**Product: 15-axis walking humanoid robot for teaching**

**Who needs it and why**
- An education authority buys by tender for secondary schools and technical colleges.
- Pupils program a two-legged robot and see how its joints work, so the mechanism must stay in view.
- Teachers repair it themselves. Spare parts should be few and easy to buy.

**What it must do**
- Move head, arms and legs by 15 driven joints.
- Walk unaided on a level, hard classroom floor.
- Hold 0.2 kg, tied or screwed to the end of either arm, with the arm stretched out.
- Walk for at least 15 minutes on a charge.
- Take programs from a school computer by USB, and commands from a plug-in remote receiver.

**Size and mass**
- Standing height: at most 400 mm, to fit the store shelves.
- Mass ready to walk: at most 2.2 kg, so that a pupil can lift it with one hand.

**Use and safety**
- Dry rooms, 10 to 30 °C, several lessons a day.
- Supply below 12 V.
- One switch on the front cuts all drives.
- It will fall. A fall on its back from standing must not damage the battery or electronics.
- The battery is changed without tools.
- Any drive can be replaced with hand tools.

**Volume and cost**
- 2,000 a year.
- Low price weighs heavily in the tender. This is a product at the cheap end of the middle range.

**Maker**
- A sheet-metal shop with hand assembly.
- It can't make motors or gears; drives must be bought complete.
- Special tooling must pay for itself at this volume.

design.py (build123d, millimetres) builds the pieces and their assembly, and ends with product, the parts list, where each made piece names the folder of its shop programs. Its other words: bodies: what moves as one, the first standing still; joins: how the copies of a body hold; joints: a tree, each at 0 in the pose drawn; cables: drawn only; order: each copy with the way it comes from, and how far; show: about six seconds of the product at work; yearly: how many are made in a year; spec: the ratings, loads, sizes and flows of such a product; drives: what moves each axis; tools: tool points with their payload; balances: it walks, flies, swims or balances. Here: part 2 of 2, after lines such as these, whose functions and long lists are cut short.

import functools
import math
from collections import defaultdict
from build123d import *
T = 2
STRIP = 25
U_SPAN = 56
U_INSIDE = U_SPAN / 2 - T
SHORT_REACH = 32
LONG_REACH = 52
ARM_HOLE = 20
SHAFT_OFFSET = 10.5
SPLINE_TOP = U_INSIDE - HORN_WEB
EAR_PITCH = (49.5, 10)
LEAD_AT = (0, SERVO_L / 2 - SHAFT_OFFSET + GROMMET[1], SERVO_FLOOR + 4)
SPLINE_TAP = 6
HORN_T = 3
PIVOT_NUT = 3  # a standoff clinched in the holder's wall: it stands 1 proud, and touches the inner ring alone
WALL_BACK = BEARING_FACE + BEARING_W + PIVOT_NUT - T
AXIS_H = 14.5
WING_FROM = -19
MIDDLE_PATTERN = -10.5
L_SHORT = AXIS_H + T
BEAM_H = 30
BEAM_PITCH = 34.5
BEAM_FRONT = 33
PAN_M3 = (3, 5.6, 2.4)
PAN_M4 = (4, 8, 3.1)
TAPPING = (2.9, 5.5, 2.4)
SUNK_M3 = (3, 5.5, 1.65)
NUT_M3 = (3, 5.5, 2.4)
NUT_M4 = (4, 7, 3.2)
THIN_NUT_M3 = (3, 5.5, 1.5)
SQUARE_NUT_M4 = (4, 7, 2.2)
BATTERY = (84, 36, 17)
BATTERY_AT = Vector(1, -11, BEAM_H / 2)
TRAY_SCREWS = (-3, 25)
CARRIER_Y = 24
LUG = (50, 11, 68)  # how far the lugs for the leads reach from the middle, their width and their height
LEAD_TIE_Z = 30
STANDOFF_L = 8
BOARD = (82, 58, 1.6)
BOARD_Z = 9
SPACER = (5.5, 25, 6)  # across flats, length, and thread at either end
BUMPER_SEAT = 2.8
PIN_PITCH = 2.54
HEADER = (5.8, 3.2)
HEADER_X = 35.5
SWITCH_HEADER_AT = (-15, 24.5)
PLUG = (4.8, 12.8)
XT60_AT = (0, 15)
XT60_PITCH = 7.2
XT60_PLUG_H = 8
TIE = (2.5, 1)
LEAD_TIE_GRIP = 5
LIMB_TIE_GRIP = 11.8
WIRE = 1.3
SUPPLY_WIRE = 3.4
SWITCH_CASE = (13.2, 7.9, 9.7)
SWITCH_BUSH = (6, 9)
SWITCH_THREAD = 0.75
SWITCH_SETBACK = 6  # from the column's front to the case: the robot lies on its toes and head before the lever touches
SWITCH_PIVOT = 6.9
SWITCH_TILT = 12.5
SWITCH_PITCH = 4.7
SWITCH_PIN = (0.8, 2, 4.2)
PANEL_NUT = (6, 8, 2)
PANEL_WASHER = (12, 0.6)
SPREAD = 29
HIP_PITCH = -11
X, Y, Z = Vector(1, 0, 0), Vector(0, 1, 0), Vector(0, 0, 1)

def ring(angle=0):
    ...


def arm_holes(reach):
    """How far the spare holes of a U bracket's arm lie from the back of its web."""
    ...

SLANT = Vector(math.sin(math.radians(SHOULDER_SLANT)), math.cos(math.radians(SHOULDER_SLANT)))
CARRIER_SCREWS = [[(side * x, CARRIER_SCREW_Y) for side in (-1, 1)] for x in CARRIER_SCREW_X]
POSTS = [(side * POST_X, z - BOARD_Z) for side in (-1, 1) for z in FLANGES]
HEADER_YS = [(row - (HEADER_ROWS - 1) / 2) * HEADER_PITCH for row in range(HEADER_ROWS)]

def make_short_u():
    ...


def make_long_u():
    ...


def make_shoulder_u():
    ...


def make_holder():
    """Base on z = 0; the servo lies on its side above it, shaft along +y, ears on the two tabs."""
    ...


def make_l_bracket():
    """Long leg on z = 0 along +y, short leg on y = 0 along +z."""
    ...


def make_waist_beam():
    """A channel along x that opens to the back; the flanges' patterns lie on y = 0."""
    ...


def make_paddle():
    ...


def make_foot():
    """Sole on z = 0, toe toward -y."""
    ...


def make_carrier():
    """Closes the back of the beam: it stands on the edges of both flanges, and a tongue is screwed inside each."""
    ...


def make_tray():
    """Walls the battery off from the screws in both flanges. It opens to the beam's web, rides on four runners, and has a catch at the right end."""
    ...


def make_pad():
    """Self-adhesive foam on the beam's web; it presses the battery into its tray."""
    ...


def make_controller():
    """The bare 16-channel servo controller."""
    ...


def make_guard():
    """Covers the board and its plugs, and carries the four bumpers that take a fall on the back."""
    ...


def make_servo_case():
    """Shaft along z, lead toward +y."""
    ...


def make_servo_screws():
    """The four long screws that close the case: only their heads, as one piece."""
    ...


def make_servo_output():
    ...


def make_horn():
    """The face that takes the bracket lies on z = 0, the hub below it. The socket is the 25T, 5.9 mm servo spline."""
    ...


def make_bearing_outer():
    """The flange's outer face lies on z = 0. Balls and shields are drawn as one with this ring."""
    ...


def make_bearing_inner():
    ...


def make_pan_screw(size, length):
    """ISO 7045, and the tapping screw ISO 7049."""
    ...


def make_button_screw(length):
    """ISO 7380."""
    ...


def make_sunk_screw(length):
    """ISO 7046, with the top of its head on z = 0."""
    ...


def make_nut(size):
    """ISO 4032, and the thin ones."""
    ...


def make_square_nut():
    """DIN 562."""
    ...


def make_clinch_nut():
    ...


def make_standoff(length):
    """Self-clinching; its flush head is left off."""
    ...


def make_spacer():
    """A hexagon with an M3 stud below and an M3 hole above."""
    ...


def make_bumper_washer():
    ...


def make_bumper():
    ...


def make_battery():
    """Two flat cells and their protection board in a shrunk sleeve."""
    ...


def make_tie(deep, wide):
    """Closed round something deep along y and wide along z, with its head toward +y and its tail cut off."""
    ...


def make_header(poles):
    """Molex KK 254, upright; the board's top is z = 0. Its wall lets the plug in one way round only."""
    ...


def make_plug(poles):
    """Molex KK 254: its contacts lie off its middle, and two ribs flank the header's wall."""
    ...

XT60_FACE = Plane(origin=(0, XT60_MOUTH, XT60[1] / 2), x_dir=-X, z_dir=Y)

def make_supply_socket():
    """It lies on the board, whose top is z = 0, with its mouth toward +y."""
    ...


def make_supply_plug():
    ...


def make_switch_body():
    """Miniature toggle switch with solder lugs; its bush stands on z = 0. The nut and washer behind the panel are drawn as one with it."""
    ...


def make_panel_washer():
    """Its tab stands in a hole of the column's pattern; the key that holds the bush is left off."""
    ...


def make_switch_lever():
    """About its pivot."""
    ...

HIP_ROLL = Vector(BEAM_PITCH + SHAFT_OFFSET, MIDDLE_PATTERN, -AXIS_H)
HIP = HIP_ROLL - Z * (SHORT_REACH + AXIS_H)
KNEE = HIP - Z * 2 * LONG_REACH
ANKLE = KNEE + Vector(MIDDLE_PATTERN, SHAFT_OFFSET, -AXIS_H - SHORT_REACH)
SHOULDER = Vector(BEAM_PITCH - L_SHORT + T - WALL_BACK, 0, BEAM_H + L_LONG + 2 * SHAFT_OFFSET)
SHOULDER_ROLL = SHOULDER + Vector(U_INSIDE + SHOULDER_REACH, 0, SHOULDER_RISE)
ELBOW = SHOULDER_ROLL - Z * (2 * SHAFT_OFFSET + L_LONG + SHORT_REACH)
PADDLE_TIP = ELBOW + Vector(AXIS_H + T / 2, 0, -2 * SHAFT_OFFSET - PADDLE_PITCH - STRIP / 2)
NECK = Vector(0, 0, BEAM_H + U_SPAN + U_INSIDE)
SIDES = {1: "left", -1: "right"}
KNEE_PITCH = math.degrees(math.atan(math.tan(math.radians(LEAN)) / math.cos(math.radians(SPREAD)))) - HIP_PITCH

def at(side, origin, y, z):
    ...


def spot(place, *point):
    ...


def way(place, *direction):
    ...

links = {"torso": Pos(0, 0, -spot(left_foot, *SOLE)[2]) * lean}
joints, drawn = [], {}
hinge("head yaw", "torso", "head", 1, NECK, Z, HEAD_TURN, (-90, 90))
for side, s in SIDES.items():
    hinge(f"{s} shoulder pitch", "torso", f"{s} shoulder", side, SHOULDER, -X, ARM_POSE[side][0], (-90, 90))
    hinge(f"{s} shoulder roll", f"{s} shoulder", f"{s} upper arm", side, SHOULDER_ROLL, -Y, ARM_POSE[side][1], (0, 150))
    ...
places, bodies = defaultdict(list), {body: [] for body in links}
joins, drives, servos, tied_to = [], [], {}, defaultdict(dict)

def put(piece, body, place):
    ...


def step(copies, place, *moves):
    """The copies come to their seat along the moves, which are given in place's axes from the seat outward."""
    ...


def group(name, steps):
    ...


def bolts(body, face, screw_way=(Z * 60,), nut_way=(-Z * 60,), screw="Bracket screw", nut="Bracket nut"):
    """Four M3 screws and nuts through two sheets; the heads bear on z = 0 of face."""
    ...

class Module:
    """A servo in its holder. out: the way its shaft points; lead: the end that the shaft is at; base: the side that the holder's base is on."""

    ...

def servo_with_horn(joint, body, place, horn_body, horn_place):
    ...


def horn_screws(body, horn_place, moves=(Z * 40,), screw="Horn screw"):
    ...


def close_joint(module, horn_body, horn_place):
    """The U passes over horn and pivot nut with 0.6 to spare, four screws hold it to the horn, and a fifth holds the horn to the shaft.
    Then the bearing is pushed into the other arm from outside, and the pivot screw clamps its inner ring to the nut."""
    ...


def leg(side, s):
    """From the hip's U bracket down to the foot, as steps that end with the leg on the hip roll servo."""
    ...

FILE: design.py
def arm(side, s):
    """The shoulder bracket goes on its horn first; the rest of the arm is built aside and slid into it."""
    shoulder, upper_arm, forearm = (f"{s} {link}" for link in ("shoulder", "upper arm", "forearm"))
    web = links[shoulder] * at(side, SHOULDER + X * U_INSIDE, Z, X)
    roll_horn, elbow_horn = links[shoulder] * at(side, SHOULDER_ROLL, X * SLANT.Y + Z * SLANT.X, Y), links[upper_arm] * at(side, ELBOW, Z, -Y)
    shoulder_u = put("Shoulder bracket", shoulder, web)
    fork = [step([shoulder_u], web, Z * 40), *horn_screws(shoulder, web * Pos(0, 0, -U_INSIDE), (Z * 60,))]

    roll = Module(f"{s} shoulder roll", upper_arm, side, SHOULDER_ROLL, Y, Z, X)
    angle = put("L bracket", upper_arm, links[upper_arm] * at(side, ELBOW + Vector(L_SHORT, 0, SHORT_REACH), Z, -X))
    elbow_web = links[upper_arm] * at(side, ELBOW + Z * SHORT_REACH, X, -Z)
    elbow_u = put("Short U bracket", upper_arm, elbow_web)
    steps = [{"put": [elbow_u]}, step([angle], elbow_web, -Z * 40),
             *bolts(upper_arm, elbow_web * Pos(0, 0, -T) * Rot(180, 0, 0)), *roll.fit_holder(60), *roll.base_bolts(-roll.shaft_x, 0),
             *roll.fit_servo(shoulder, roll_horn, far_nut="Square nut")]

    elbow = Module(f"{s} elbow", forearm, side, ELBOW, -Y, Z, X)
    paddle = put("Paddle", forearm, links[forearm] * at(side, ELBOW + Vector(AXIS_H, 0, -2 * SHAFT_OFFSET), -Z, X))
    steps += [group(f"{s} forearm", [{"put": [paddle]}, *elbow.fit_holder(), *elbow.base_bolts(-elbow.shaft_x, 0), *elbow.fit_servo(upper_arm, elbow_horn)]),
              step([f"@{s} forearm"], elbow_web, Z * 60), *close_joint(elbow, upper_arm, elbow_horn)]
    tied_to[side].update(elbow=elbow_u, shoulder=shoulder_u)
    return [*fork, group(f"{s} arm", steps), step([f"@{s} arm"], web, Z * 80), *close_joint(roll, shoulder, roll_horn)]


torso = links["torso"]
beam = put("Waist beam", "torso", torso)
order = [{"put": [beam]}]


def beam_bolts(face):
    """Driven from outside the beam; their thin nuts leave the battery's tray room inside it."""
    return bolts("torso", face, nut_way=(-Z * 6, Vector(way(face.inverse() * torso, *Y)) * 50), screw="Beam screw", nut="Beam nut")


# The head goes on the column first, and the column on the beam. Their eight screws face another sheet, and have hexagon sockets: the 2 mm key
# passes the 3.2 holes of that sheet's pattern. The driver for the horn's middle screw passes the pattern's 8 mm hole
# The column's pierced web bears 26 N on the head at 0.6 of yield: the robot's weight, but not a hand's full force.
column = put("Short U bracket", "torso", torso * at(1, (0, -SHORT_REACH, BEAM_H + U_SPAN / 2), X, Y))
neck = torso * at(1, NECK, Y, -Z)
head, head_horn = servo_with_horn("head yaw", "head", links["head"] * at(1, NECK, Y, -Z), "torso", neck)
order += [group("head", [{"put": head}, step([head_horn], neck, Z * 20), step([column], neck, Z * 20), *horn_screws("torso", neck, (Z * 10, Y * 50), "Neck screw")]),
          step(["@head"], torso, Z * 30), *bolts("torso", torso * Pos(0, 0, BEAM_H - T) * Rot(180, 0, 0), (Z * 10, -Y * 50), (-Z * 6, -Y * 50), "Column screw")]

chest = torso * at(1, (0, -SHORT_REACH, BEAM_H + U_SPAN / 2), X, -Y)
switch_place = chest * Pos(0, 0, -SWITCH_SETBACK)
switch_pivot = switch_place * Pos(0, 0, SWITCH_PIVOT)
bodies["switch lever"] = []
switch = [put("Switch body", "torso", switch_place), put("Switch lever", "switch lever", switch_pivot * Rot(0, -SWITCH_TILT, 0))]
joints.append({"name": "power switch", "type": "hinge", "on": "torso", "moves": "switch lever", "at": spot(switch_pivot, 0, 0, 0), "axis": way(switch_pivot, *Y),
               "range": [0, 2 * SWITCH_TILT], "holds_by": switch})
order += [step(switch, chest, -Z * 70), step([put("Panel washer", "torso", chest)], chest, Z * 20),
          step([put("Panel nut", "torso", chest * Pos(0, 0, PANEL_WASHER[1]))], chest, Z * 20)]

hips, shoulders = {}, {}
for side, s in SIDES.items():
    order += [step([put("L bracket", "torso", torso * at(side, (BEAM_PITCH - L_SHORT, 0, BEAM_H), Z, X))], torso, Z * 70),
              *beam_bolts(torso * Pos(side * BEAM_PITCH, 0, BEAM_H + T))]
    hips[side] = Module(f"{s} hip roll", "torso", side, HIP_ROLL, -Y, X, Z)
    order += [*hips[side].fit_holder(30), *beam_bolts(hips[side].holder * Pos(0, MIDDLE_PATTERN, T))]
for side, s in SIDES.items():
    shoulders[side] = Module(f"{s} shoulder pitch", "torso", side, SHOULDER, X, Z, Y)
    wall = shoulders[side].servo * Pos(0, -2 * SHAFT_OFFSET, WALL_BACK + T)
    order += [step([shoulders[side].copy], wall, Z * 60), *bolts("torso", wall, nut_way=(-Z * 6, X * 50 * side))]
for side, s in SIDES.items():
    order += hips[side].fit_servo(f"{s} hip", links[f"{s} hip"] * at(side, HIP_ROLL, Z, -Y), far_nut="Square nut")
    order += shoulders[side].fit_servo(f"{s} shoulder", links[f"{s} shoulder"] * at(side, SHOULDER, Z, X))
for side, s in SIDES.items():
    order += leg(side, s) + arm(side, s)

# Power pack: carrier, tray and board are built aside and slide into the beam from behind, after the hips' pivot screws
board = torso * at(1, (0, CARRIER_Y + STANDOFF_L, BOARD_Z), Z, Y)
board_top = board * Pos(0, 0, BOARD[2])
carrier, tray, controller = put("Carrier", "torso", torso), put("Battery tray", "torso", torso), put("Controller", "torso", board)
pad = put("Battery pad", "torso", torso * at(1, (0, T - BEAM_FRONT, BEAM_H / 2), Z, Y))
flange_faces = (torso * Rot(0, 180, 0), torso * Pos(0, 0, BEAM_H))
clinched = [[put("Clinch nut", "torso", face * Pos(x, y, -2 * T) * Rot(180, 0, 0)) for x, y in screws] for face, screws in zip(flange_faces, CARRIER_SCREWS)]
standoffs = [put("Standoff", "torso", board * Pos(x, y, -STANDOFF_L)) for x, y in POSTS]
tray_screws = [put("Tray screw", "torso", torso * at(1, (x, CARRIER_Y + T, BEAM_H / 2), Z, Y)) for x in TRAY_SCREWS]
outputs = {(side, row): board_top * Pos(-side * HEADER_X, y) * Rot(0, 0, 90 + 90 * side) for side in SIDES for row, y in enumerate(HEADER_YS)}
headers = {output: put("Servo header", "torso", place) for output, place in outputs.items()}
switch_header, socket = put("Switch header", "torso", board_top * Pos(*SWITCH_HEADER_AT)), put("Supply socket", "torso", board_top * Pos(*XT60_AT))
joins.append([pad, beam, "glue"])
joins += [[copy, carrier, "press"] for copy in (*clinched[0], *clinched[1], *standoffs)]  # self-clinched: the sheet flows into their grooves
joins += [[copy, controller, "solder"] for copy in (*headers.values(), switch_header, socket)]
order += [step([pad], torso, Y * 70),
          group("controller", [{"put": [controller]}, step([*headers.values(), switch_header, socket], board, Z * 20)]),
          group("power pack", [{"put": [carrier]}, *[step(nuts, face, -Z * 5, -Y * 30) for face, nuts in zip(flange_faces, clinched)], step(standoffs, board, -Z * 30),
                               step([tray], torso, -Y * 30), step(tray_screws, torso, Y * 30), step(["@controller"], board, Z * 20),
                               step([put("Spacer", "torso", board_top * Pos(x, y)) for x, y in POSTS], board, Z * 30)]),
          step(["@power pack"], torso, Y * 70),
          *[step([put("Carrier screw", "torso", face * Pos(x, y)) for x, y in screws], face, Z * 20) for face, screws in zip(flange_faces, CARRIER_SCREWS)]]

# Each side's column of headers takes a leg's leads in its lower half and an arm's above them; the head has the left one's top row, and the right one's is spare
CHANNELS = ("hip roll", "hip pitch", "knee", "ankle roll", "elbow", "shoulder roll", "shoulder pitch")
plugs = {}
for side, s in SIDES.items():
    for row, joint in enumerate([f"{s} {channel}" for channel in CHANNELS] + ["head yaw"] * (side > 0)):
        plugs[joint] = outputs[side, row] * Pos(0, 0, HEADER[1])
        joins.append([put("Servo plug", "torso", plugs[joint]), headers[side, row], "press"])  # sprung contacts, pulled off by hand
switch_plug = board_top * Pos(*SWITCH_HEADER_AT, HEADER[1])
joins.append([put("Switch plug", "torso", switch_plug), switch_header, "press"])
order.append(step([copy for copy in bodies["torso"] if " plug-" in copy], board, Z * 30))


class Tie:
    """Goes through a hole of a sheet and round the edge beside it. edge: that place, on the face that the leads lie on; face: the way this face looks;
    inward: toward the hole; along: the way the leads run. They lie side by side from the edge under a limb's tie, and one on the other under the rest."""

    def __init__(self, piece, link, edge, face, inward, along, leads):
        self.piece, self.link, self.edge, self.face, self.inward, self.along, self.leads = piece, link, edge, face, inward, along, leads
        self.layers, self.grip = TIE_KINDS[piece]

    def place(self, side):
        middle = self.edge + self.face * (self.layers * WIRE - T) / 2 + self.inward * self.grip / 2
        return links[link_name(side, self.link)] * at(side, middle, self.face, self.inward)

    def lane(self, lead):
        k = self.leads.index(lead)
        across, up = ((k + 0.5) * 3 * WIRE, WIRE / 2) if self.layers == 1 else (self.grip / 2, (k + 0.5) * WIRE)
        return self.edge + self.inward * across + self.face * up


def link_name(side, link):
    return link if link in links else f"{SIDES[side]} {link}"


# Every link that a lead crosses holds it, so that no loop spans more than one joint, and no pull reaches a plug
TIE_KINDS = {"Lead tie": (4, LEAD_TIE_GRIP), "Hip tie": (3, LEAD_TIE_GRIP), "Limb tie": (1, LIMB_TIE_GRIP)}
LEG_LEADS = ("ankle roll", "knee", "hip pitch", "hip roll")
ARM_LEADS = ("elbow", "shoulder roll", "shoulder pitch", "head yaw")
SHORT_HOLE, LONG_HOLE = SHORT_REACH - arm_holes(SHORT_REACH)[-1], LONG_REACH - arm_holes(LONG_REACH)[-1]
UP_SLANT, OFF_SLANT = X * SLANT.Y + Z * SLANT.X, X * SLANT.X - Z * SLANT.Y
TIES = {
    "ankle": Tie("Limb tie", "ankle", ANKLE + Vector(-STRIP / 2, U_SPAN / 2, SHORT_HOLE), Y, X, Z, LEG_LEADS),
    "shin": Tie("Limb tie", "leg", KNEE + Vector(-U_SPAN / 2, STRIP / 2, LONG_HOLE), -X, -Y, Z, LEG_LEADS),
    "thigh": Tie("Limb tie", "leg", HIP + Vector(-U_SPAN / 2, STRIP / 2, -LONG_HOLE), -X, -Y, Z, LEG_LEADS),
    "hip": Tie("Hip tie", "hip", HIP + Vector(WING_FROM, SHAFT_OFFSET + EAR_PITCH[0] / 2, AXIS_H), Z, X, Y, LEG_LEADS[2::-1]),
    "elbow": Tie("Limb tie", "upper arm", ELBOW + Vector(-STRIP / 2, U_SPAN / 2, SHORT_HOLE), Y, X, Z, ARM_LEADS),
    "shoulder": Tie("Limb tie", "shoulder", SHOULDER_ROLL - UP_SLANT * ARM_HOLE - OFF_SLANT * STRIP / 2 + Y * U_SPAN / 2, Y, OFF_SLANT, -UP_SLANT, ARM_LEADS[1::-1]),
    "lower lug": Tie("Lead tie", "torso", Vector(LUG[0], CARRIER_Y + T, BOARD_Z - LEAD_TIE_Z), Y, -X, Z, LEG_LEADS),
    "upper lug": Tie("Lead tie", "torso", Vector(LUG[0], CARRIER_Y + T, BOARD_Z + LEAD_TIE_Z), Y, -X, -Z, ARM_LEADS),
}
ties = {put(tie.piece, link_name(side, tie.link), tie.place(side)): tied_to[side].get(name, carrier) for side in SIDES for name, tie in TIES.items()}
joins += [[copy, sheet, "tie"] for copy, sheet in ties.items()]
order.append({"put": list(ties), "in_place": "tied"})

# A fall on the back lands on the bumpers, and goes by spacers and standoffs into the edges of the beam's flanges
guard = board_top * Pos(0, 0, SPACER[1])
order.append(step([put("Guard", "torso", guard)], guard, Z * 20))
for x, y in POSTS:
    post = guard * Pos(x, y, T)
    order += [step([put("Bumper", "torso", post), put("Bumper washer", "torso", post)], post, Z * 20), step([put("Guard screw", "torso", post * Pos(0, 0, BUMPER_SEAT))], post, Z * 30)]

# The battery goes in last, and is changed without a tool: unplug it, press the catch back and push it out from the left
battery_place, supply_plug = torso * Pos(BATTERY_AT), board_top * Pos(*XT60_AT) * XT60_FACE.location
battery = put("Battery", "torso", battery_place)
joins += [[battery, tray, "snap"], [put("Supply plug", "torso", supply_plug), socket, "press"]]  # the plug's contacts are sprung
order += [step([battery], torso, -X * 100), step(["Supply plug-1"], supply_plug, Z * 20)]

# ---------------------------------------------------------------- wiring
# Servo rail: 6.6 V from the LiFePO4 pack (42 A; it cuts off when flat, hot or shorted) by 2 mm2 wires and the XT60 plug (30 A, 60 A peak).
#   13.5 A with all servos moving, which leaves them 6.1 V; 37.5 A in the moment that all start or stall. A charge lasts about 20 minutes of walking.
#   It splits into a left bank of eight servos and a right one of seven, each behind a 20 A fuse and a P-channel switch: 7.2 A moving, 20 A at stall.
#   The toggle in the chest works both switches' gates by a two-wire lead; turning it off cuts every drive.
# Logic rail: 3.3 V, 30 mA, from the board's regulator, fed by the right bank or by USB.
# Each servo holds its own motor driver and potentiometer, and takes ground, plus (2.5 A at stall) and a 50 Hz pulse by one three-wire lead and a keyed 4 A plug:
#   outputs 1 to 8 on the left and 9 to 15 on the right, in the order of CHANNELS. Each output has 1 kilohm in its pulse,
#   and in its plus a resettable fuse that holds 2 A and opens at 3.5 A. The board reads the rail's voltage; there are no brakes, fans or other sensors.
# The servos are ordered with their leads cut to length and these plugs crimped on. Each loop is a tenth longer or more than its joint's whole range needs.
# A route lists the ties that a lead goes through, and between them the links that it passes and where
ROUTES = {
    "hip roll": [("torso", 66, 10, -11), ("torso", 64, 19, -9), ("torso", 62, 28, -13), ("torso", 59, 37, -30), ("torso", 51, 34, -31), "lower lug"],
    "hip pitch": [("hip", 32, -39, -66), ("leg", 29, -43, -91), ("leg", 19, -32, -111), ("leg", 15, -17, -112), "thigh", ("leg", 14, 0, -78), ("leg", 12, 2, -67),
                  ("hip", 11, 1, -58), ("hip", 11, -10, -39), "hip", ("hip", 32, 40, -41), ("hip", 35, 39, -35), ("torso", 46, 32, -31), "lower lug"],
    "knee": [("ankle", 24, -34, -171), ("ankle", 16, -27, -178), ("ankle", 15, -12, -177), ("leg", 14, -3, -147), "shin", "thigh", ("leg", 13, 8, -80),
             ("leg", 11, 12, -68), ("hip", 10, 8, -55), ("hip", 11, -2, -38), "hip", ("hip", 28, 39, -38), ("hip", 29, 38, -33), ("torso", 44, 30, -30), "lower lug"],
    "ankle roll": [("foot", 12, 14, -213), ("foot", 7, 26, -216), ("foot", 16, 31, -215), ("ankle", 22, 31, -203), "ankle", ("ankle", 24, 40, -172),
                   ("ankle", 20, 40, -150), ("leg", 14, 6, -151), "shin", "thigh", ("leg", 13, 17, -84), ("leg", 11, 26, -68), ("hip", 11, 19, -51), ("hip", 17, 8, -36),
                   "hip", ("hip", 24, 36, -35), ("hip", 26, 34, -29), ("torso", 46, 27, -27), "lower lug"],
    "left elbow": [("forearm", 98, 16, 41), ("upper arm", 88, 25, 44), ("upper arm", 87, 36, 39), ("upper arm", 89, 43, 21), ("upper arm", 93, 35, 19), "elbow",
                   ("upper arm", 99, 36, 65), ("upper arm", 113, 40, 92), ("shoulder", 94, 31, 99), "shoulder", ("shoulder", 72, 37, 74), ("torso", 55, 65, 70),
                   ("torso", 45, 35, 58), "upper lug"],
    "right elbow": [("forearm", 97, 16, 42), ("upper arm", 85, 24, 42), ("upper arm", 77, 33, 33), ("upper arm", 84, 38, 18), ("upper arm", 93, 32, 23), "elbow",
                    ("upper arm", 103, 34, 64), ("upper arm", 112, 37, 93), ("shoulder", 98, 32, 98), "shoulder", ("shoulder", 64, 30, 88), ("torso", 66, 45, 53),
                    ("torso", 58, 47, 64), ("torso", 47, 33, 61), "upper lug"],
    "left shoulder roll": [("upper arm", 90, 0, 121), ("upper arm", 112, 13, 116), ("shoulder", 91, 28, 108), ("shoulder", 90, 31, 102), "shoulder",
                           ("shoulder", 67, 41, 80), ("torso", 50, 65, 73), ("torso", 36, 41, 59), "upper lug"],
    "right shoulder roll": [("upper arm", 103, -9, 125), ("upper arm", 102, 16, 128), ("shoulder", 96, 29, 112), ("shoulder", 89, 30, 100), "shoulder",
                            ("shoulder", 64, 33, 94), ("torso", 63, 43, 42), ("torso", 59, 53, 60), ("torso", 48, 35, 60), "upper lug"],
    "shoulder pitch": [("torso", 35, 6, 98), ("torso", 45, 21, 93), ("torso", 53, 33, 56), "upper lug"],
    "head yaw": [("head", -2, 28, 119), ("torso", -6, 42, 91), ("torso", 10, 47, 67), ("torso", 38, 40, 61), "upper lug"],
    "supply": [("torso", 58, -4, 19), ("torso", 56, 16, 38), ("torso", 40, 23, 57), ("torso", 14, 31, 69)],
    "switch": [("torso", 6, 16, 54), ("torso", 13, 44, 55), ("torso", 15, 58, 43)],
}
LEAD_COLOURS = ("#f07818 plastic", "#c8281e plastic", "#5a3020 plastic")  # pulse, plus, ground
PAIR_COLOURS = ("#c8281e plastic", "black plastic")
LEAD_BEND = 4.5


def stop(link, place, point, heading=None, across=None):
    """A place on a cable's way, given in place's axes. Where it is held, it has a heading, and across leads from one wire to the next."""
    return link, Vector(spot(place, *point)), *[None if v is None else Vector(way(place, *v)) for v in (heading, across)]


def link_stop(side, link, *vectors):
    link = link_name(side, link)
    return stop(link, links[link], *[(side * x, y, z) for x, y, z in vectors])


def wires(stops, d, finishes):
    """Wires side by side. Between the stops that hold them they run smoothly, and twist as little as they can."""
    points = [point for _, point, _, _ in stops]
    chords = [(b - a).normalized() / (b - a).length for a, b in zip(points, points[1:])]
    ways = [(chords[k - 1] + chords[k]).normalized() if heading is None else heading for k, (_, _, heading, _) in enumerate(stops)]
    held = [k for k, (_, _, heading, _) in enumerate(stops) if heading is not None]
    sides = [stops[0][3]]
    for first, last in zip(held, held[1:]):
        run, across = [sides[-1].normalized() * d], stops[last][3]
        for a, b in zip(ways[first:last], ways[first + 1:]):
            run.append(run[-1] - (a + b) * (run[-1].dot(b) / (1 + a.dot(b))))
        across *= math.copysign(1, run[-1].dot(across))
        twist = math.atan2(run[-1].cross(across).dot(ways[last]), run[-1].dot(across)) / (last - first)
        sides += [v * math.cos(k * twist) + ways[first + k].cross(v) * math.sin(k * twist) for k, v in enumerate(run[1:-1], 1)] + [across]
    flip = math.copysign(1, sides[-1].dot(stops[-1][3]))
    return [{"d": d, "finish": finish, "through": [[body, [round(v, 2) for v in point + side * flip * (k - (len(finishes) - 1) / 2)], [round(v, 3) for v in heading]]
                                                    for (body, point, _, _), side, heading in zip(stops, sides, ways)]}
            for k, finish in enumerate(finishes)]


def route(side, name, lead=None):
    stops = []
    for entry in ROUTES.get(name) or ROUTES[lead]:
        if entry in TIES:
            tie = TIES[entry]
            stops += [link_stop(side, tie.link, tie.lane(lead) + tie.along * end * TIE[0] / 2, tie.along, tie.inward * WIRE) for end in (-1, 1)]
        else:
            stops.append(link_stop(side, entry[0], entry[1:]))
    return stops


def over_lug(side, lead, plug):
    """From its tie a lead runs along the lug to its row, the outermost leaving first; there it bends backward and arches over to its plug."""
    tie = TIES["lower lug" if lead in LEG_LEADS else "upper lug"]
    lane, lies, _ = tie.lane(lead)
    _, y, z = (torso.inverse() * plug * Pos(0, 0, PLUG[1])).position
    turns = [(math.cos(math.radians(angle)), math.sin(math.radians(angle))) for angle in range(0, 181, 45)]
    bend = [(Vector(lane, lies, z) + (Y * (1 - cos) - tie.along * (1 - sin)) * LEAD_BEND, tie.along * cos + Y * sin, X * WIRE) for cos, sin in turns[:3]]
    arch = [(Vector((lane + HEADER_X) / 2, y, z) + Vector(cos, sin) * (lane - HEADER_X) / 2, Vector(-sin, cos),
             X * (PIN_PITCH - WIRE) / 2 - Vector(cos, sin) * (PIN_PITCH + WIRE) / 2) for cos, sin in turns]
    return [link_stop(side, "torso", *vectors) for vectors in bend + arch]


def servo_lead(joint):
    side, lead = -1 if joint.startswith("right") else 1, joint.removeprefix("left ").removeprefix("right ")
    return wires([stop(*servos[joint], LEAD_AT, Y, X * WIRE), *route(side, joint, lead), *over_lug(side, lead, plugs[joint])], WIRE, LEAD_COLOURS)


cables = [wire for joint in plugs for wire in servo_lead(joint)]
cables += wires([stop("torso", battery_place, (-BATTERY[0] / 2, 0, 0), -X, Z * SUPPLY_WIRE), *route(-1, "supply"),
                 stop("torso", supply_plug, (0, 0, XT60_PLUG_H), -Z, X * XT60_PITCH)], SUPPLY_WIRE, PAIR_COLOURS)
cables += wires([stop("torso", switch_place, (SWITCH_PITCH / 2, 0, -SWITCH_CASE[2] - SWITCH_PIN[2]), -Z, X * SWITCH_PITCH), *route(1, "switch"),
                 stop("torso", switch_plug, (0, 0, PLUG[1]), -Z, X * PIN_PITCH)], WIRE, PAIR_COLOURS)


# ---------------------------------------------------------------- show
# Upright on one leg, a hip roll servo would bear 0.87 N m. So the robot leans over that foot first, with that arm out and the other folded:
# its weight then stands within 6 mm of the ankle, and the hip holds 0.57 N m as the other foot leaves the floor and 0.53 in mid-step.

ROCKS = 6
ROCK = (40, 35)  # how far a sole tips, and the most that its ankle gives
STRIDE = 10
TIP_OFF = {"hip_roll": (7, -10), "ankle_roll": (8, -30)}  # the free foot rolls on its outer edge, and pushes the body across
MID_STEP = {"hip_roll": (15, -10), "ankle_roll": (6, -11)}
LANDING = {"hip_roll": (7, -3), "ankle_roll": (7, -20)}  # the last step comes down wide, so that the robot stands without its hips straining
BALANCE = {"shoulder_pitch": (0, 70), "shoulder_roll": (90, 0), "elbow": (0, -80)}


def frame(seconds, side=1, head=0, **angles):
    """Angles from standing upright with the arms down; a pair gives that side's, then the other's."""
    values = {"head yaw": side * head}
    for name, angle in angles.items():
        for k, value in zip((side, -side), angle if isinstance(angle, tuple) else (angle, angle)):
            values[f"{SIDES[k]} {name.replace('_', ' ')}"] = value
    return {"move": {name: round(value - drawn[name], 2) for name, value in values.items()}, "seconds": seconds}


def rock(beat):
    """The hips can't drag both feet together, so the soles rock from edge to edge while the legs close."""
    share = 1 - beat / (ROCKS + 1)
    return frame(0.25, -(-1) ** beat, hip_roll=SPREAD * share, hip_pitch=HIP_PITCH * share, knee=KNEE_PITCH * share,
                 ankle_roll=(min(ROCK[0] - SPREAD * share, ROCK[1]), -ROCK[1]))


def stride(side, start, end, landing=TIP_OFF):
    """On that side's foot, whose leg swings from start to end; the other foot passes it 32 mm above the floor."""
    return [frame(seconds, side, 45, hip_pitch=(pitch, -pitch), knee=(-pitch, pitch), **lean_on, **BALANCE)
            for seconds, pitch, lean_on in ((0.55, start, TIP_OFF), (0.35, (start + end) / 2, MID_STEP), (0.35, end, landing))]


STANDING = {"hip_roll": 0, "hip_pitch": 0, "knee": 0, "ankle_roll": 0}
show = [
    *[rock(beat) for beat in range(1, ROCKS + 1)], frame(0.3, **STANDING),
    *stride(1, 0, -STRIDE), *stride(-1, STRIDE, -STRIDE), *stride(1, STRIDE, 0, LANDING),
    frame(0.7, **STANDING, shoulder_pitch=0, shoulder_roll=120, elbow=50),
    frame(0.7, shoulder_roll=15, elbow=-15),
]

if __name__ == "__main__":
    holder, short_u, long_u, shoulder_u, l_bracket = make_holder(), make_short_u(), make_long_u(), make_shoulder_u(), make_l_bracket()
    paddle, foot, horn = make_paddle(), make_foot(), make_horn()
    case, case_screws, output, outer_ring, inner_ring = make_servo_case(), make_servo_screws(), make_servo_output(), make_bearing_outer(), make_bearing_inner()
    m3x5, m3x6, m3x8 = (make_pan_screw(PAN_M3, length) for length in (5, 6, 8))
    button_5, button_6, button_8 = (make_button_screw(length) for length in (5, 6, 8))
    m4x8, tapping, sunk = make_pan_screw(PAN_M4, 8), make_pan_screw(TAPPING, 9.5), make_sunk_screw(8)
    m3_nut, m4_nut, thin_nut, square_nut, clinch_nut = make_nut(NUT_M3), make_nut(NUT_M4), make_nut(THIN_NUT_M3), make_square_nut(), make_clinch_nut()
    pivot_nut, standoff, spacer, bumper, bumper_washer = make_standoff(PIVOT_NUT), make_standoff(STANDOFF_L), make_spacer(), make_bumper(), make_bumper_washer()
    lead_tie, hip_tie, limb_tie = (make_tie(T + layers * WIRE, grip) for layers, grip in TIE_KINDS.values())
    header, plug = make_header(3), make_plug(3)
    assembly = Compound(children=[
        places["Waist beam"][0] * make_waist_beam(),  # Waist beam-1
        *[place * holder for place in places["Servo holder"]],  # Servo holder
        *[place * short_u for place in places["Short U bracket"]],  # Short U bracket
        *[place * long_u for place in places["Long U bracket"]],  # Long U bracket
        *[place * shoulder_u for place in places["Shoulder bracket"]],  # Shoulder bracket
        *[place * l_bracket for place in places["L bracket"]],  # L bracket
        *[place * paddle for place in places["Paddle"]],  # Paddle
        *[place * foot for place in places["Foot plate"]],  # Foot plate
        *[place * horn for place in places["Horn"]],  # Horn
        *[place * case for place in places["Servo case"]],  # Servo case
        *[place * case_screws for place in places["Servo case screws"]],  # Servo case screws
        *[place * output for place in places["Servo output"]],  # Servo output
        *[place * outer_ring for place in places["Bearing outer ring"]],  # Bearing outer ring
        *[place * inner_ring for place in places["Bearing inner ring"]],  # Bearing inner ring
        *[place * m3x5 for place in places["Horn screw"]],  # Horn screw
        *[place * m3x8 for place in places["Bracket screw"]],  # Bracket screw
        *[place * m3_nut for place in places["Bracket nut"]],  # Bracket nut
        *[place * m3x6 for place in places["Beam screw"]],  # Beam screw
        *[place * thin_nut for place in places["Beam nut"]],  # Beam nut
        *[place * button_8 for place in places["Column screw"]],  # Column screw
        *[place * button_5 for place in places["Neck screw"]],  # Neck screw
        *[place * m4x8 for place in places["Servo screw"]],  # Servo screw
        *[place * m4_nut for place in places["Servo nut"]],  # Servo nut
        *[place * square_nut for place in places["Square nut"]],  # Square nut
        *[place * m3x8 for place in places["Pivot screw"]],  # Pivot screw
        *[place * pivot_nut for place in places["Pivot nut"]],  # Pivot nut
        *[place * sunk for place in places["Foot screw"]],  # Foot screw
        places["Carrier"][0] * make_carrier(),  # Carrier-1
        places["Battery tray"][0] * make_tray(),  # Battery tray-1
        places["Battery pad"][0] * make_pad(),  # Battery pad-1
        places["Battery"][0] * make_battery(),  # Battery-1
        places["Controller"][0] * make_controller(),  # Controller-1
        places["Guard"][0] * make_guard(),  # Guard-1
        *[place * clinch_nut for place in places["Clinch nut"]],  # Clinch nut
        *[place * button_6 for place in places["Carrier screw"]],  # Carrier screw
        *[place * tapping for place in places["Tray screw"]],  # Tray screw
        *[place * standoff for place in places["Standoff"]],  # Standoff
        *[place * spacer for place in places["Spacer"]],  # Spacer
        *[place * bumper for place in places["Bumper"]],  # Bumper
        *[place * bumper_washer for place in places["Bumper washer"]],  # Bumper washer
        *[place * m3x8 for place in places["Guard screw"]],  # Guard screw
        *[place * lead_tie for place in places["Lead tie"]],  # Lead tie
        *[place * hip_tie for place in places["Hip tie"]],  # Hip tie
        *[place * limb_tie for place in places["Limb tie"]],  # Limb tie
        *[place * header for place in places["Servo header"]],  # Servo header
        *[place * plug for place in places["Servo plug"]],  # Servo plug
        places["Switch header"][0] * make_header(2),  # Switch header-1
        places["Switch plug"][0] * make_plug(2),  # Switch plug-1
        places["Supply socket"][0] * make_supply_socket(),  # Supply socket-1
        places["Supply plug"][0] * make_supply_plug(),  # Supply plug-1
        places["Switch body"][0] * make_switch_body(),  # Switch body-1
        places["Switch lever"][0] * make_switch_lever(),  # Switch lever-1
        places["Panel washer"][0] * make_panel_washer(),  # Panel washer-1
        places["Panel nut"][0] * make_nut(PANEL_NUT),  # Panel nut-1
    ])

BRACKET = {"material": "aluminium 5052-H32", "finish": "black anodised"}
SERVO = "hobby servo MG996R, 55 g, metal gears, 6 V, 1.08 N m and 2.5 A at stall"
IDLER = "flanged ball bearing F693ZZ, 3 x 8 x 4"
TOGGLE = "miniature toggle switch for a panel, short lever, on-on, SPDT, 3 A"
RUBBER_FOOT = "screw-on rubber foot 15 x 10, with its steel washer moulded in"
CABLE_TIE = {"bought": "cable tie 2.5 x 100, nylon, 80 N", "material": "pa66", "finish": "black plastic", "grams": 0.15, "flexible": True}

product = {
    "name": "15-axis servo-bracket biped",
    "yearly": 2000,
    "pieces": {
        "Waist beam": {"folder": "waist_beam", **BRACKET},
        "Servo holder": {"folder": "holder", **BRACKET},
        "Short U bracket": {"folder": "short_u", **BRACKET},
        "Long U bracket": {"folder": "long_u", **BRACKET},
        "Shoulder bracket": {"folder": "shoulder_u", **BRACKET},
        "L bracket": {"folder": "l_bracket", **BRACKET},
        "Paddle": {"folder": "paddle", **BRACKET},
        "Foot plate": {"folder": "foot", **BRACKET},
        "Carrier": {"folder": "carrier", **BRACKET},
        "Guard": {"folder": "guard", **BRACKET},
        "Battery tray": {"folder": "tray", "material": "ABS V0", "finish": "black plastic"},
        "Battery pad": {"folder": "pad", "material": "foam", "finish": "black rubber"},
        "Controller": {"folder": "controller", "material": "FR4", "finish": "black plastic"},
        "Servo case": {"bought": SERVO, "material": "pa6, glass-filled", "finish": "black plastic", "grams": 53.5},
        "Servo case screws": {"bought": SERVO, "material": "steel", "finish": "zinc steel", "grams": 0.3},
        "Servo output": {"bought": SERVO, "material": "brass", "finish": "brass", "grams": 1.2,
                         "threads": [{"male": False, "d": 3, "pitch": 0.5, "from": [0, 0, SPLINE_TOP], "to": [0, 0, SPLINE_TOP - SPLINE_TAP]}]},
        "Horn": {"bought": "25T servo disc horn, 20 across, four M3 on a 14 circle", "material": "aluminium", "finish": "aluminium", "grams": 2.4,
                 "threads": [{"male": False, "d": 3, "pitch": 0.5, "from": [x, y, 0], "to": [x, y, -HORN_T]} for x, y in ring()]},
        "Bearing outer ring": {"bought": IDLER, "material": "bearing steel", "finish": "steel", "grams": 0.7},
        "Bearing inner ring": {"bought": IDLER, "material": "bearing steel", "finish": "steel", "grams": 0.25},
        "Horn screw": {"bought": "ISO7045 M3x5"},
        "Beam screw": {"bought": "ISO7045 M3x6"},
        "Bracket screw": {"bought": "ISO7045 M3x8"},
        "Pivot screw": {"bought": "ISO7045 M3x8"},
        "Guard screw": {"bought": "ISO7045 M3x8"},
        "Servo screw": {"bought": "ISO7045 M4x8"},
        "Neck screw": {"bought": "ISO7380 M3x5"},
        "Carrier screw": {"bought": "ISO7380 M3x6"},
        "Column screw": {"bought": "ISO7380 M3x8"},
        "Tray screw": {"bought": "TAPPING 2.9x9.5"},
        "Bracket nut": {"bought": "ISO4032 M3"},
        "Servo nut": {"bought": "ISO4032 M4"},
        "Square nut": {"bought": "thin square nut DIN 562, M4", "material": "steel", "finish": "zinc steel", "grams": 0.65,
                       "threads": [{"male": False, "d": 4, "pitch": 0.7, "from": [0, 0, 0], "to": [0, 0, SQUARE_NUT_M4[2]]}]},
        "Beam nut": {"bought": "ISO4035 M3"},
        "Pivot nut": {"bought": "STANDOFF M3x3"},
        "Foot screw": {"bought": "countersunk cross-recess screw ISO 7046, M3 x 8", "material": "steel", "finish": "zinc steel", "grams": 0.5,
                       "threads": [{"male": True, "d": 3, "pitch": 0.5, "from": [0, 0, -SUNK_M3[2]], "to": [0, 0, -8]}]},
        "Clinch nut": {"bought": "CLINCH M3"},
        "Standoff": {"bought": "STANDOFF M3x8"},

        "Spacer": {"bought": "hexagon spacer M3 x 25, male-female, aluminium", "material": "aluminium", "finish": "aluminium", "grams": 1.8,
                   "threads": [{"male": True, "d": 3, "pitch": 0.5, "from": [0, 0, 0], "to": [0, 0, -SPACER[2]]},
                               {"male": False, "d": 3, "pitch": 0.5, "from": [0, 0, SPACER[1]], "to": [0, 0, SPACER[1] - SPACER[2]]}]},
        "Bumper": {"bought": RUBBER_FOOT, "material": "rubber", "finish": "black rubber", "grams": 1.5},
        "Bumper washer": {"bought": RUBBER_FOOT, "material": "steel", "finish": "zinc steel", "grams": 0.37},
        "Battery": {"bought": "LiFePO4 battery pack 6.6 V 1.7 Ah, two cells, 42 A, with protection board and thermistor", "material": "cells in a pvc sleeve",
                    "finish": "#20242c plastic", "grams": 100},
        "Lead tie": CABLE_TIE,
        "Hip tie": CABLE_TIE,
        "Limb tie": CABLE_TIE,
        "Servo header": {"bought": "keyed pin header KK 254, 3 poles, upright, 4 A", "material": "brass pins in pa66", "finish": "black plastic", "grams": 0.35},
        "Servo plug": {"bought": "keyed crimp plug KK 254, 3 poles, 4 A", "material": "pa66", "finish": "black plastic", "grams": 0.5},
        "Switch header": {"bought": "keyed pin header KK 254, 2 poles, upright, 4 A", "material": "brass pins in pa66", "finish": "black plastic", "grams": 0.25},
        "Switch plug": {"bought": "keyed crimp plug KK 254, 2 poles, 4 A", "material": "pa66", "finish": "black plastic", "grams": 0.35},
        "Supply socket": {"bought": "XT60 board connector, right-angled, 30 A, 60 A peak", "material": "pa6", "finish": "black plastic", "grams": 4},
        "Supply plug": {"bought": "XT60 cable plug, 30 A, 60 A peak", "material": "pa6", "finish": "black plastic", "grams": 3.3},
        "Panel washer": {"bought": "tab washer for a 6 mm toggle bush", "material": "steel", "finish": "chrome", "grams": 0.4},
        "Panel nut": {"bought": "panel nut M6 x 0.75", "material": "brass", "finish": "chrome", "grams": 0.5,
                      "threads": [{"male": False, "d": PANEL_NUT[0], "pitch": SWITCH_THREAD, "from": [0, 0, 0], "to": [0, 0, PANEL_NUT[2]]}]},
        "Switch body": {"bought": TOGGLE, "material": "thermoset plastic", "finish": "steel", "grams": 4.2,
                        "threads": [{"male": True, "d": SWITCH_BUSH[0], "pitch": SWITCH_THREAD, "from": [0, 0, SWITCH_SETBACK - T], "to": [0, 0, SWITCH_BUSH[1]]}]},
        "Switch lever": {"bought": TOGGLE, "material": "brass", "finish": "chrome", "grams": 0.7},
    },
    "bodies": bodies,
    "joins": joins,
    "joints": joints,
    "drives": drives,
    "tools": [{"on": f"Paddle-{n}", "at": spot(links[f"{s} forearm"], side * PADDLE_TIP.X, PADDLE_TIP.Y, PADDLE_TIP.Z), "payload_kg": 0.2} for n, (side, s) in enumerate(SIDES.items(), 1)],
    "balances": True,
    "cables": cables,
    "order": order,
    "show": show,
    "spec": {"grams": 1900, "volts": 6.6},
}
